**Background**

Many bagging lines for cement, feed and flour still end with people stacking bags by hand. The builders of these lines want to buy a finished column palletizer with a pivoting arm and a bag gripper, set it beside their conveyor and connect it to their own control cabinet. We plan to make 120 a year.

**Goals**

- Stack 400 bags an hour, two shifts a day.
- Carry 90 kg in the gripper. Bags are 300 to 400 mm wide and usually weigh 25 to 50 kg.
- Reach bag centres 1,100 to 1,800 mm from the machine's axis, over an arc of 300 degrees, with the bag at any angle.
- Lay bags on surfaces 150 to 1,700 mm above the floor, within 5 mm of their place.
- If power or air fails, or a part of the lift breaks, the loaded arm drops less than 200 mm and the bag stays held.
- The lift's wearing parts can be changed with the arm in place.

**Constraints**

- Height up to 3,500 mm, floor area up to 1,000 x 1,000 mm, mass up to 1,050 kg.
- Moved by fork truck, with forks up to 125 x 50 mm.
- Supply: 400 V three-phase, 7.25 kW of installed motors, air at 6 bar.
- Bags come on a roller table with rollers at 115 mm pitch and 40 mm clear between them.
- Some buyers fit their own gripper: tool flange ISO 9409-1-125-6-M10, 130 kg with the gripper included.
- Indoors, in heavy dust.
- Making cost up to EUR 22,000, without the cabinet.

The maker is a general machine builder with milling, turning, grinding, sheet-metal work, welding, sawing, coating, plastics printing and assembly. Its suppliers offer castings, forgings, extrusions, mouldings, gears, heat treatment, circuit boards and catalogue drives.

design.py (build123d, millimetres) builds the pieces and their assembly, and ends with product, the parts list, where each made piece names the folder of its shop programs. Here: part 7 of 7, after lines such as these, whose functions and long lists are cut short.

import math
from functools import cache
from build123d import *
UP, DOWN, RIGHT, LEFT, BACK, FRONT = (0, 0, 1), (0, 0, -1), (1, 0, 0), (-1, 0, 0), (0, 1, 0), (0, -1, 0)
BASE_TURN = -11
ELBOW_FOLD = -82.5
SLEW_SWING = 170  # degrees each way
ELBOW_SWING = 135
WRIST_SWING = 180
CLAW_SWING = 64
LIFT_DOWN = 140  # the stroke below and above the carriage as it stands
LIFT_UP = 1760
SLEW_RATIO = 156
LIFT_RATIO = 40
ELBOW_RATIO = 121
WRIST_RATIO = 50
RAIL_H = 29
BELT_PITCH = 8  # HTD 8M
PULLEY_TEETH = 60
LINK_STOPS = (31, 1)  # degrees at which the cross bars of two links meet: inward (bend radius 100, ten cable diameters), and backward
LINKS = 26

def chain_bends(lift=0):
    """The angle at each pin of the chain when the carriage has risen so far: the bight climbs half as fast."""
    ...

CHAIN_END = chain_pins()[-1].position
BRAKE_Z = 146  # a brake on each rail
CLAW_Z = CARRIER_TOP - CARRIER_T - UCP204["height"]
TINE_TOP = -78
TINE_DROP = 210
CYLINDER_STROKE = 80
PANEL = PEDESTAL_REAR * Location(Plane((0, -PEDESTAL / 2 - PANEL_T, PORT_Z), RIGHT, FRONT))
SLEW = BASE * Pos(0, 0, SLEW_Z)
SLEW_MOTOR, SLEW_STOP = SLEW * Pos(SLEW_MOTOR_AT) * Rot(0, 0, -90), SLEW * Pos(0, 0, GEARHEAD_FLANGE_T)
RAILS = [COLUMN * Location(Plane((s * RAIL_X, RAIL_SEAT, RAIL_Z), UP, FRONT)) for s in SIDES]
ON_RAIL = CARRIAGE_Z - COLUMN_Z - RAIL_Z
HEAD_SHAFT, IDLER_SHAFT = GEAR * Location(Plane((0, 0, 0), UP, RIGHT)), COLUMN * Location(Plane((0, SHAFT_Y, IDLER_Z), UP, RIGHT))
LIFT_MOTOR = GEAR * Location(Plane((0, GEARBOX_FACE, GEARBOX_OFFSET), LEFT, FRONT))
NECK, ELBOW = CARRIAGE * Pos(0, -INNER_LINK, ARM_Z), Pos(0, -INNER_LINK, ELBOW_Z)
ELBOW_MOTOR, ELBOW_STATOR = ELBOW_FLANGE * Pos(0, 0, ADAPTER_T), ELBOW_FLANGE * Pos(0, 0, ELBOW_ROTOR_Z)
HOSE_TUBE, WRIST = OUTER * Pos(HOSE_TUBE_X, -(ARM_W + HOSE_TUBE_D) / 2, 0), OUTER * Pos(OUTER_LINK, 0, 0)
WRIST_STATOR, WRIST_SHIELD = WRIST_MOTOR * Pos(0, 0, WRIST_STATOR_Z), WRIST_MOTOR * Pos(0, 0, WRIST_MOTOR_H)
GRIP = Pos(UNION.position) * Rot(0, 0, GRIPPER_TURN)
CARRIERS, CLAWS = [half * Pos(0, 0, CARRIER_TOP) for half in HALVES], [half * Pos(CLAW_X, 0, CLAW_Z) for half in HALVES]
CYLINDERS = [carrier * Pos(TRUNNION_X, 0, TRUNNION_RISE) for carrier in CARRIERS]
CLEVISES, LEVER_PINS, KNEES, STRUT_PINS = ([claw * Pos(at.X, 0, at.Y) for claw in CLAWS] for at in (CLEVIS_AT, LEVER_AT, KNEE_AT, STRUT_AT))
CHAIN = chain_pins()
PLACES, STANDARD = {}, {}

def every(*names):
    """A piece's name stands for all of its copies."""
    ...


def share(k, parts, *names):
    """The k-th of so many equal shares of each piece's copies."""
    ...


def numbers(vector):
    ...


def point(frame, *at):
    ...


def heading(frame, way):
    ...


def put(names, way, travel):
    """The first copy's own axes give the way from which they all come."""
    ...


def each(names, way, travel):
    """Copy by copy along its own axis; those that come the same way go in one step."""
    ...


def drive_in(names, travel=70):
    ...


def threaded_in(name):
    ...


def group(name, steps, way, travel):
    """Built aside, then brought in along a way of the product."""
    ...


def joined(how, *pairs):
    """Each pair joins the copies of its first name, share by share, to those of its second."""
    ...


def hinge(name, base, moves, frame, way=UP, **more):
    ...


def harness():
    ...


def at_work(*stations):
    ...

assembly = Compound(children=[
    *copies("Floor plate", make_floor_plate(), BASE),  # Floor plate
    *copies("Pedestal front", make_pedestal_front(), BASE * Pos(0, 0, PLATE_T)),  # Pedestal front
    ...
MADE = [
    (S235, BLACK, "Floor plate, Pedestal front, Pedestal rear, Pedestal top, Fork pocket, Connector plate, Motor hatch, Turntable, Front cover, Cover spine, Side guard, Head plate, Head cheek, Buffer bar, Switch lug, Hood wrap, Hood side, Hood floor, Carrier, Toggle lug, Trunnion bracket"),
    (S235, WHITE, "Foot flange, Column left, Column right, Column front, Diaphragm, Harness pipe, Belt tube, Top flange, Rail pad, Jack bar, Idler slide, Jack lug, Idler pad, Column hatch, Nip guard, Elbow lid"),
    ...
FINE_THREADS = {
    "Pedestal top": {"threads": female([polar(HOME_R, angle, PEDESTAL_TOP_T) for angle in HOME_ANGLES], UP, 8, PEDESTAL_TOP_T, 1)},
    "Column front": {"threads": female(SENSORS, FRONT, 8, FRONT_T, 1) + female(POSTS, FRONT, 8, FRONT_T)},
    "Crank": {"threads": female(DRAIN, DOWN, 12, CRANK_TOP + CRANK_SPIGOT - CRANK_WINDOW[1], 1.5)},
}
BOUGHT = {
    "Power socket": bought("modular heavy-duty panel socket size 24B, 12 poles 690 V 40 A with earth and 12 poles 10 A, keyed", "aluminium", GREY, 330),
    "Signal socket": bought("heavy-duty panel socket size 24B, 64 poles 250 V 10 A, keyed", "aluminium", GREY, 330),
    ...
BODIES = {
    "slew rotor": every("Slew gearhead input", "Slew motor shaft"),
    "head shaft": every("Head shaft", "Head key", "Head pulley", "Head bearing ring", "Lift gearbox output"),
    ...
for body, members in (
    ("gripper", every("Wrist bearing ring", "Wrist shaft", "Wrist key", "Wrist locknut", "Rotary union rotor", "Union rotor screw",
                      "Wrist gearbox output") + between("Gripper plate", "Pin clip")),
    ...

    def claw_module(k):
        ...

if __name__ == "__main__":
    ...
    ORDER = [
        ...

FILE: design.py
        *drive_in("Union rotor screw"), *put("Wrist locknut", UP, 80), *put("Wrist gearbox seal", UP, 80), *drive_in("Wrist nipple, Relief valve", 20),
        *group("wrist drive", put("Wrist gearbox case, Wrist gearbox output, Wrist gearbox input", UP, 1) + put("Wrist ring", DOWN, 70)
               + drive_in("Wrist gearbox screw"), UP, 80), *drive_in("Wrist ring screw"),
        *group("wrist motor", put("Wrist motor housing", UP, 1) + put("Wrist stator, Wrist winding", UP, 110)
               + group("wrist rotor", put("Wrist rotor shaft", UP, 1) + put("Wrist rotor", UP, 110)
                       + put("Wrist drive bearing, Wrist drive bearing ring", DOWN, 50) + put("Wrist tail bearing, Wrist tail bearing ring", UP, 40), UP, 150)
               + put("Wrist wave washer", UP, 40) + put("Wrist shield", UP, 40)
               + put(share(1, 2, "Encoder", "Encoder hub"), UP, 40) + drive_in(share(1, 2, "Encoder screw")) + put("Wrist cap", UP, 40)
               + drive_in("Wrist cap screw") + drive_in("Motor socket, Encoder socket-2"), UP, 60),
        *drive_in("Wrist motor screw", 150), *drive_in("Motor plug, Encoder plug-2", 30),
        *group("gripper frame", put("Gripper plate", UP, 1) + put("Cross bar", DOWN, 50) + drive_in("Cross bar screw")
               + each("Gripper rail", FRONT, 50) + drive_in("Gripper rail screw") + put("Claw valve, Distributor", DOWN, 80)
               + drive_in("Claw valve screw, Distributor screw")
               + [step for k in range(2) for n in (1, 0) for step in put(share(2 * k + 1 - n, 4, "Slot nut"), RIGHT, 420)], DOWN, 60),
        *drive_in("Tool screw", 100), *claw_module(0), *drive_in(share(0, 2, "Carrier screw"), 25), *claw_module(1),
        *drive_in(share(1, 2, "Carrier screw"), 25),
        *group("outlet", put("Outlet flange", UP, 1) + put("Outlet tube", RIGHT, 50) + put("Outlet gusset", RIGHT, 100)
               + drive_in("Outlet entry", 30), RIGHT, 100),
        *drive_in("Outlet screw"), *put("Chain head", RIGHT, 60), *drive_in("Chain head screw"),
        *put("Chain guide", RIGHT, 100), *drive_in("Guide screw"),
        *group("chain foot", put("Chain foot", UP, 1) + drive_in("Chain foot insert", 20), RIGHT, 60), *drive_in("Chain foot screw"),
        *threaded_in("Chain link"),
        *put("Column hatch", BACK, 100), *drive_in("Hatch screw"), *put("Motor hatch", RIGHT, 200), *drive_in("Motor hatch screw"),
        *group("connector plate", put("Connector plate", UP, 1) + put("Power socket, Signal socket", UP, 50)
               + drive_in("Socket screw, Air inlet, Air inlet nut"), heading(PANEL, UP), 220), *drive_in("Connector plate screw"),
        *put("Root lid seal, Arm lid seal", UP, 120), *put("Root lid, Arm lid", UP, 120), *drive_in("Arm lid screw", 120),
    ]

    product = {
        "name": "Column pivot-arm bag palletizer",
        "yearly": 120,
        "pieces": {name: {"folder": name.lower().replace(" ", "_"), "material": material, "finish": finish} | FINE_THREADS.get(name, {})
                   for material, finish, names in MADE for name in names.split(", ")}
        | BOUGHT | {name: {"bought": size} for name, size in STANDARD.items()},
        "bodies": {"base": every("Floor plate")} | BODIES,

        # Every screw without a locknut or a serrated head goes in with medium thread-locker.
        "joins": joined(
            "weld", ("Pedestal front", "Floor plate"), ("Pedestal rear", "Floor plate"), ("Pedestal front", "Pedestal rear"),
            ("Pedestal top", "Pedestal front"), ("Pedestal top", "Pedestal rear"), ("Fork pocket", "Floor plate"),
            ("Column front", "Foot flange"), ("Diaphragm", "Column front"), ("Top flange", "Column front"), ("Column left", "Column right"),
            *[(other, wall) for wall in ("Column left", "Column right") for other in ("Foot flange", "Column front", "Diaphragm", "Top flange")],
            ("Rail pad", "Column front"), ("Stop nose", "Slew stop"), ("Jack lug", "Idler slide"),
            *[("Harness pipe", plate) for plate in every("Diaphragm")[:2]], *[("Belt tube", plate) for plate in every("Diaphragm")],
            ("Jack bar", "Column front"), ("Cover spine", "Front cover"), ("Head cheek", "Head plate"), ("Head cheek", "Buffer bar"),
            ("Switch lug", "Head plate"), ("Hood side", "Hood wrap"), ("Buffer pad-1", "Left saddle"), ("Buffer pad-2", "Right saddle"),
            ("Outlet tube", "Outlet flange"), ("Outlet gusset", "Outlet flange"),
            ("Left cheek", "Carriage plate"), ("Right cheek", "Carriage plate"),
            ("Left saddle", "Left cheek"), ("Right saddle", "Right cheek"), ("Box top", "Box shell"), ("Box back", "Box shell"),
            ("Box back", "Box top"),
            *[(f"{arm} {side}", f"{arm} {deck}") for arm in ("Inner", "Outer") for side in ("left", "right") for deck in ("floor", "top")],
            *[(f"Inner {plate}", "Root flange") for plate in ("floor", "left", "right", "top")],
            *[(f"Outer {plate}", housing) for plate in ("floor", "left", "right", "top") for housing in ("Lower housing", "Wrist housing")],
            *[pair for deck in ("floor", "top")
              for pair in (("Neck side", f"Neck {deck}"), (f"Neck {deck}", f"Inner {deck}"), (f"Neck {deck}", "Upper housing"))],
            ("Neck side-1", "Inner left"), ("Neck side-2", "Inner right"), ("Neck side", "Upper housing"),
            ("Rib", "Inner top"), ("Rib", "Root flange"), ("Gusset", "Root flange"),
            *[(f"Gusset-{k + 1}", ("Inner left", "Inner right")[k // 2]) for k in range(4)],
            ("Chain duct", "Inner right"), ("Stop plate", "Neck floor"), ("Elbow stop", "Stop plate"),
            ("Arm web-1", "Outer right"), ("Arm web-2", "Outer left"), ("Web rib", "Arm web"), ("Hose tube", "Outer right"), ("Claw lever", "Claw shaft"),
            ("Claw arm", "Claw shaft"), ("Claw arm", "Claw beam"), ("Tine", "Claw beam"), ("Toggle lug", "Carrier"))
        + joined("press", ("Gearhead dowel", "Pedestal top"), ("Turntable dowel", "Turntable"), ("Foot dowel", "Turntable"),
                 ("Head dowel", "Top flange"), ("Root dowel", "Carriage plate"), ("Crank dowel", "Crank"),
                 ("Rim dowel", "Upper housing"), ("Pivot dowel", "Crank"), ("Tool dowel", "Wrist shaft"), ("Elbow seal", "Retainer"),
                 ("Rotor seal", "Elbow flange"), ("Wrist seal", "Wrist housing"), ("Hose tube cap", "Hose tube"),
                 ("Hood nut", "Hood floor"), ("Box nut", "Box tray"), ("Brake valve nut", "Box tray"), ("Chain foot insert", "Chain foot"),
                 ("Bolt cap", "Foot flange"), ("Head entry-1", "Head plate"), ("Head entry-2", "Diaphragm-3"),
                 ("Sleeve entry", "Slew sleeve"), ("Pipe entry", "Harness pipe"), ("Outlet entry", "Outlet tube"), ("Duct entry", "Inner right"),
                 *[(cap, "Root flange") for cap in every("Root cap")[:-1]], (every("Root cap")[-1], "Chain duct"),
                 ("Key hole cap", "Carriage plate"), ("Elbow entry-1", "Upper housing"), ("Elbow entry-2", "Lower housing"),
                 ("Elbow drive bearing ring", "Elbow rotor shaft"), ("Elbow tail bearing ring", "Elbow rotor shaft"),
                 ("Wrist bearing", "Wrist housing"),
                 ("Wrist drive bearing ring", "Wrist rotor shaft"), ("Wrist tail bearing ring", "Wrist rotor shaft"),
                 ("Trunnion bush", "Trunnion bracket"),
                 *[(f"Toggle bush-{4 * k + n + 1}", f"Toggle {'lug' if n == 3 else 'link'}-{k + 1}") for k in range(2) for n in range(4)])
        + joined("glue", ("Elbow stator", "Elbow motor housing"), ("Elbow rotor", "Elbow rotor shaft"), ("Wrist stator", "Wrist motor housing"),
                 ("Wrist rotor", "Wrist rotor shaft"),
                 ("Elbow drive bearing", "Elbow flange"), ("Wrist drive bearing", "Wrist motor housing"), ("Elbow brake disc", "Elbow rotor shaft"),
                 ("Stop buffer", "Elbow stop"), ("Pivot liner", "Lower housing"))
        + joined("clamp", ("Slew gearhead input", "Slew motor shaft"), ("Lift gearbox input", "Lift motor shaft"),
                 ("Wrist gearbox input", "Wrist rotor shaft"), ("Idler pulley", "Idler shaft"), ("Head pulley", "Head shaft"),
                 ("Idler bearing ring", "Idler shaft"), ("Head bearing ring", "Head shaft"), ("Claw bearing ring", "Claw shaft"),
                 ("Encoder hub-1", "Elbow rotor shaft"), ("Encoder hub-2", "Wrist rotor shaft"), ("Cylinder switch", "Cylinder"))
        + joined("snap", ("Cap circlip", "Shaft cap"), ("Wrist circlip", "Wrist housing"), ("Pin clip", "Clevis pin"), ("Tray grommet", "Box tray"),
                 ("Box grommet", "Box shell"), ("Arm grommet", "Inner left"), ("Neck grommet", "Neck top"),
                 ("Side plug", "Inner right"), ("Lead grommet", "Diaphragm"), ("Hose grommet-1", "Box tray"), ("Hose grommet-2", "Chain duct")),
        "joints": [
            hinge("slew", "base", "column", SLEW, range=[BASE_TURN - SLEW_SWING, BASE_TURN + SLEW_SWING]),
            {"name": "lift", "type": "slide", "on": "column", "moves": "carriage", "at": point(RAILS[1], ON_RAIL + BRAKE_Z, 0, RAIL_H / 2),
             "axis": list(UP), "range": [-LIFT_DOWN, LIFT_UP]},
            hinge("elbow", "carriage", "outer arm", ELBOW, range=[-ELBOW_FOLD - ELBOW_SWING, -ELBOW_FOLD + ELBOW_SWING]),
            hinge("wrist", "outer arm", "gripper", WRIST, range=[-WRIST_SWING, WRIST_SWING]),
            hinge("slew rotor", "base", "slew rotor", SLEW_MOTOR), hinge("head shaft", "column", "head shaft", HEAD_SHAFT),
            hinge("lift rotor", "column", "lift rotor", LIFT_MOTOR), hinge("idler", "column", "idler", IDLER_SHAFT),
            hinge("elbow rotor", "carriage", "elbow rotor", ELBOW_STATOR), hinge("wrist rotor", "outer arm", "wrist rotor", WRIST_STATOR),
            *[{"name": f"rod {k + 1}", "type": "slide", "on": f"cylinder {k + 1}", "moves": f"rod {k + 1}", "at": point(at, 0, 0, 0),
               "axis": heading(at, LEFT), "range": [0, CYLINDER_STROKE]} for k, at in enumerate(CYLINDERS)],
            *[hinge(f"cylinder {k + 1}", "gripper", f"cylinder {k + 1}", at, BACK, range=[-3, 3]) for k, at in enumerate(CYLINDERS)],
            *[hinge(f"claw {k + 1}", "gripper", f"claw {k + 1}", at, FRONT, range=[-0.5, CLAW_SWING]) for k, at in enumerate(CLAWS)],
            *[hinge(f"toggle {k + 1}", f"claw {k + 1}", f"toggle {k + 1}", at, FRONT, range=[-13, 36]) for k, at in enumerate(LEVER_PINS)],
            *[hinge(f"strut {k + 1}", "gripper", f"strut {k + 1}", at, BACK, range=[0, 81]) for k, at in enumerate(STRUT_PINS)],
            *[hinge(f"pin {k + 1}", f"link {k}" if k else "column", f"link {k + 1}", CHAIN[k], RIGHT, limp=True,
                    range=[-LINK_STOPS[0] - bend, LINK_STOPS[1] - bend])
              for k, bend in enumerate(chain_bends()[:LINKS])],
        ],
        "loops": [{"between": [f"link {LINKS}", "carriage"], "at": numbers(CHAIN_END), "axis": list(RIGHT)},
                  *[{"between": [f"{body} {k + 1}", f"toggle {k + 1}"], "at": point(at, 0, 0, 0), "axis": heading(at, BACK)}
                    for body, pins in (("rod", CLEVISES), ("strut", KNEES)) for k, at in enumerate(pins)]],
        "stops": [{"joint": f"rod {k + 1}", "at": end, "between": share(k, 2, "Piston rod", "Cylinder")} for k in range(2)
                  for end in (0, CYLINDER_STROKE)],
        "couples": [
            {"follows": "slew rotor", "drive": "slew", "ratio": -SLEW_RATIO, "between": every("Slew gearhead input", "Slew gearhead output"),
             "unit": True},
            {"follows": "head shaft", "drive": "lift", "ratio": -360 / (PULLEY_TEETH * BELT_PITCH), "between": ["Head pulley-1", "Clamp plate-1"],
             "belt": "Belt-1"},
            {"follows": "idler", "drive": "head shaft", "between": ["Idler pulley-2", "Head pulley-2"], "belt": "Belt-2"},
            {"follows": "lift rotor", "drive": "head shaft", "ratio": LIFT_RATIO, "between": every("Lift gearbox input", "Lift gearbox output"),
             "unit": True},
            {"follows": "elbow rotor", "drive": "elbow", "ratio": ELBOW_RATIO, "between": every("Elbow reducer input", "Elbow reducer output"),
             "unit": True},
            {"follows": "wrist rotor", "drive": "wrist", "ratio": WRIST_RATIO, "between": every("Wrist gearbox input", "Wrist gearbox output"),
             "unit": True},
        ],
        "drives": [
            {"joint": "slew", "by": every("Slew motor", "Slew motor shaft"), "rated": 1150, "peak": 3400, "speed": 90, "brake": True},
            {"joint": "lift", "by": every("Lift motor", "Lift motor shaft"), "rated": 4400, "peak": 6500, "speed": 600, "brake": True},
            {"joint": "elbow", "by": every("Elbow stator", "Elbow rotor"), "rated": 410, "peak": 1000, "speed": 120, "brake": True},
            {"joint": "wrist", "by": every("Wrist stator", "Wrist rotor"), "rated": 100, "peak": 170, "speed": 250},
            *[{"joint": f"rod {k + 1}", "by": share(k, 2, "Cylinder", "Piston rod"), "rated": 990, "peak": 1180, "speed": 300} for k in range(2)],
        ],
        "tools": [{"on": "Gripper plate-1", "at": point(GRIP, 0, 0, CLAW_Z + TINE_TOP - TINE_DROP + 80), "payload_kg": 90}],  # 130 kg at the wrist, less the gripper
        # Supply, from the cabinet through the two sockets and the air inlet:
        #   400 V three-phase from four servo drives, on the power socket's 40 A poles, each cable with its earth core; the 24 V brake pairs on its 10 A poles:
        #     slew 5 A (15 A peak), 12 mm cable; lift 7.5 A (22 A peak), 12 mm; elbow 4 A (12 A peak), 10 mm, M17 plug; wrist 2 A (6 A peak), 8 mm, M12 plug, no brake.
        #   5 V 0.2 A from each drive to its absolute encoder, on the signal socket: four 7 mm cables.
        #   24 V 4 A from the cabinet's supply, on the signal socket: two slew switches, three lift switches and two belt switches to the safety relay and the controller (4 mm cables);
        #     one 8 mm cable to the I/O board, which passes the brake valve's core on (0.13 A) and feeds the pressure switch and, by a 6 mm cable and the slip ring, the claw valve's two coils and two cylinder switches.
        #   Air, 6 bar: a 10 mm hose to the filter-regulator and the tee. Its check valve holds the pressure of the brake valve and both rail brakes (5,600 N) while the claws draw air;
        #     its run feeds the claw valve and both cylinders, by an 8 mm hose and the rotary union.
        #   Earth: a 4 mm2 wire from the power socket to the floor plate, and on to column, inner arm and outer arm, each at a bare M6 thread of its own;
        #     each motor's housing is earthed by its power cable's core, through the socket's shell.
        #   The breakers of the four drives, the fuse of the 24 V line, the stop button and the safety relay are in the cabinet; the I/O board has its own fuse.
        #   The brake valve's coil has a core of its own in the 8 mm cable, in series with both belt switches: a slack or broken belt vents the rail brakes at once,
        #     with no drive or program between, and takes the lift's torque off (category 0: 60 ms, 18 mm of fall).
        #   A stop, a limit switch, or an open gate of the cell's fence, is a stop of category 1: the drives brake to rest, then their torque is taken off,
        #     and the three motor brakes and both rail brakes close. If the mains fail the brakes close at once, and the wrist's drive shorts its motor.
        #   The controller keeps the gripper's rails out of two zones, round the box and round the energy chain, which they could reach beyond 125 degrees of elbow either way.
        #   Before each shift it has the lift drive push the empty arm down against both closed rail brakes with 3.2 kN, and locks the machine if they slip.
        "cables": harness(),
        "order": ORDER,
        "show": at_work((0.3, 0, 0, 0, 0, 80), (0.3, 0, -LIFT_DOWN, 0, 0, 80), (0.3, 0, -LIFT_DOWN, 0, 0, 0), (3.2, 70, LIFT_UP, 45, -115, 0),
                        (0.3, 70, LIFT_UP, 45, -115, 80), (3, 0, 0, 0, 0, 0)),
        "carries": [{"on": every("Tine"), "newtons": 880}],
        "stands": False,
        "mounted": every("Floor plate"),
        "spec": {"grams": 920000, "volts": 400, "watts": 7250},
    }
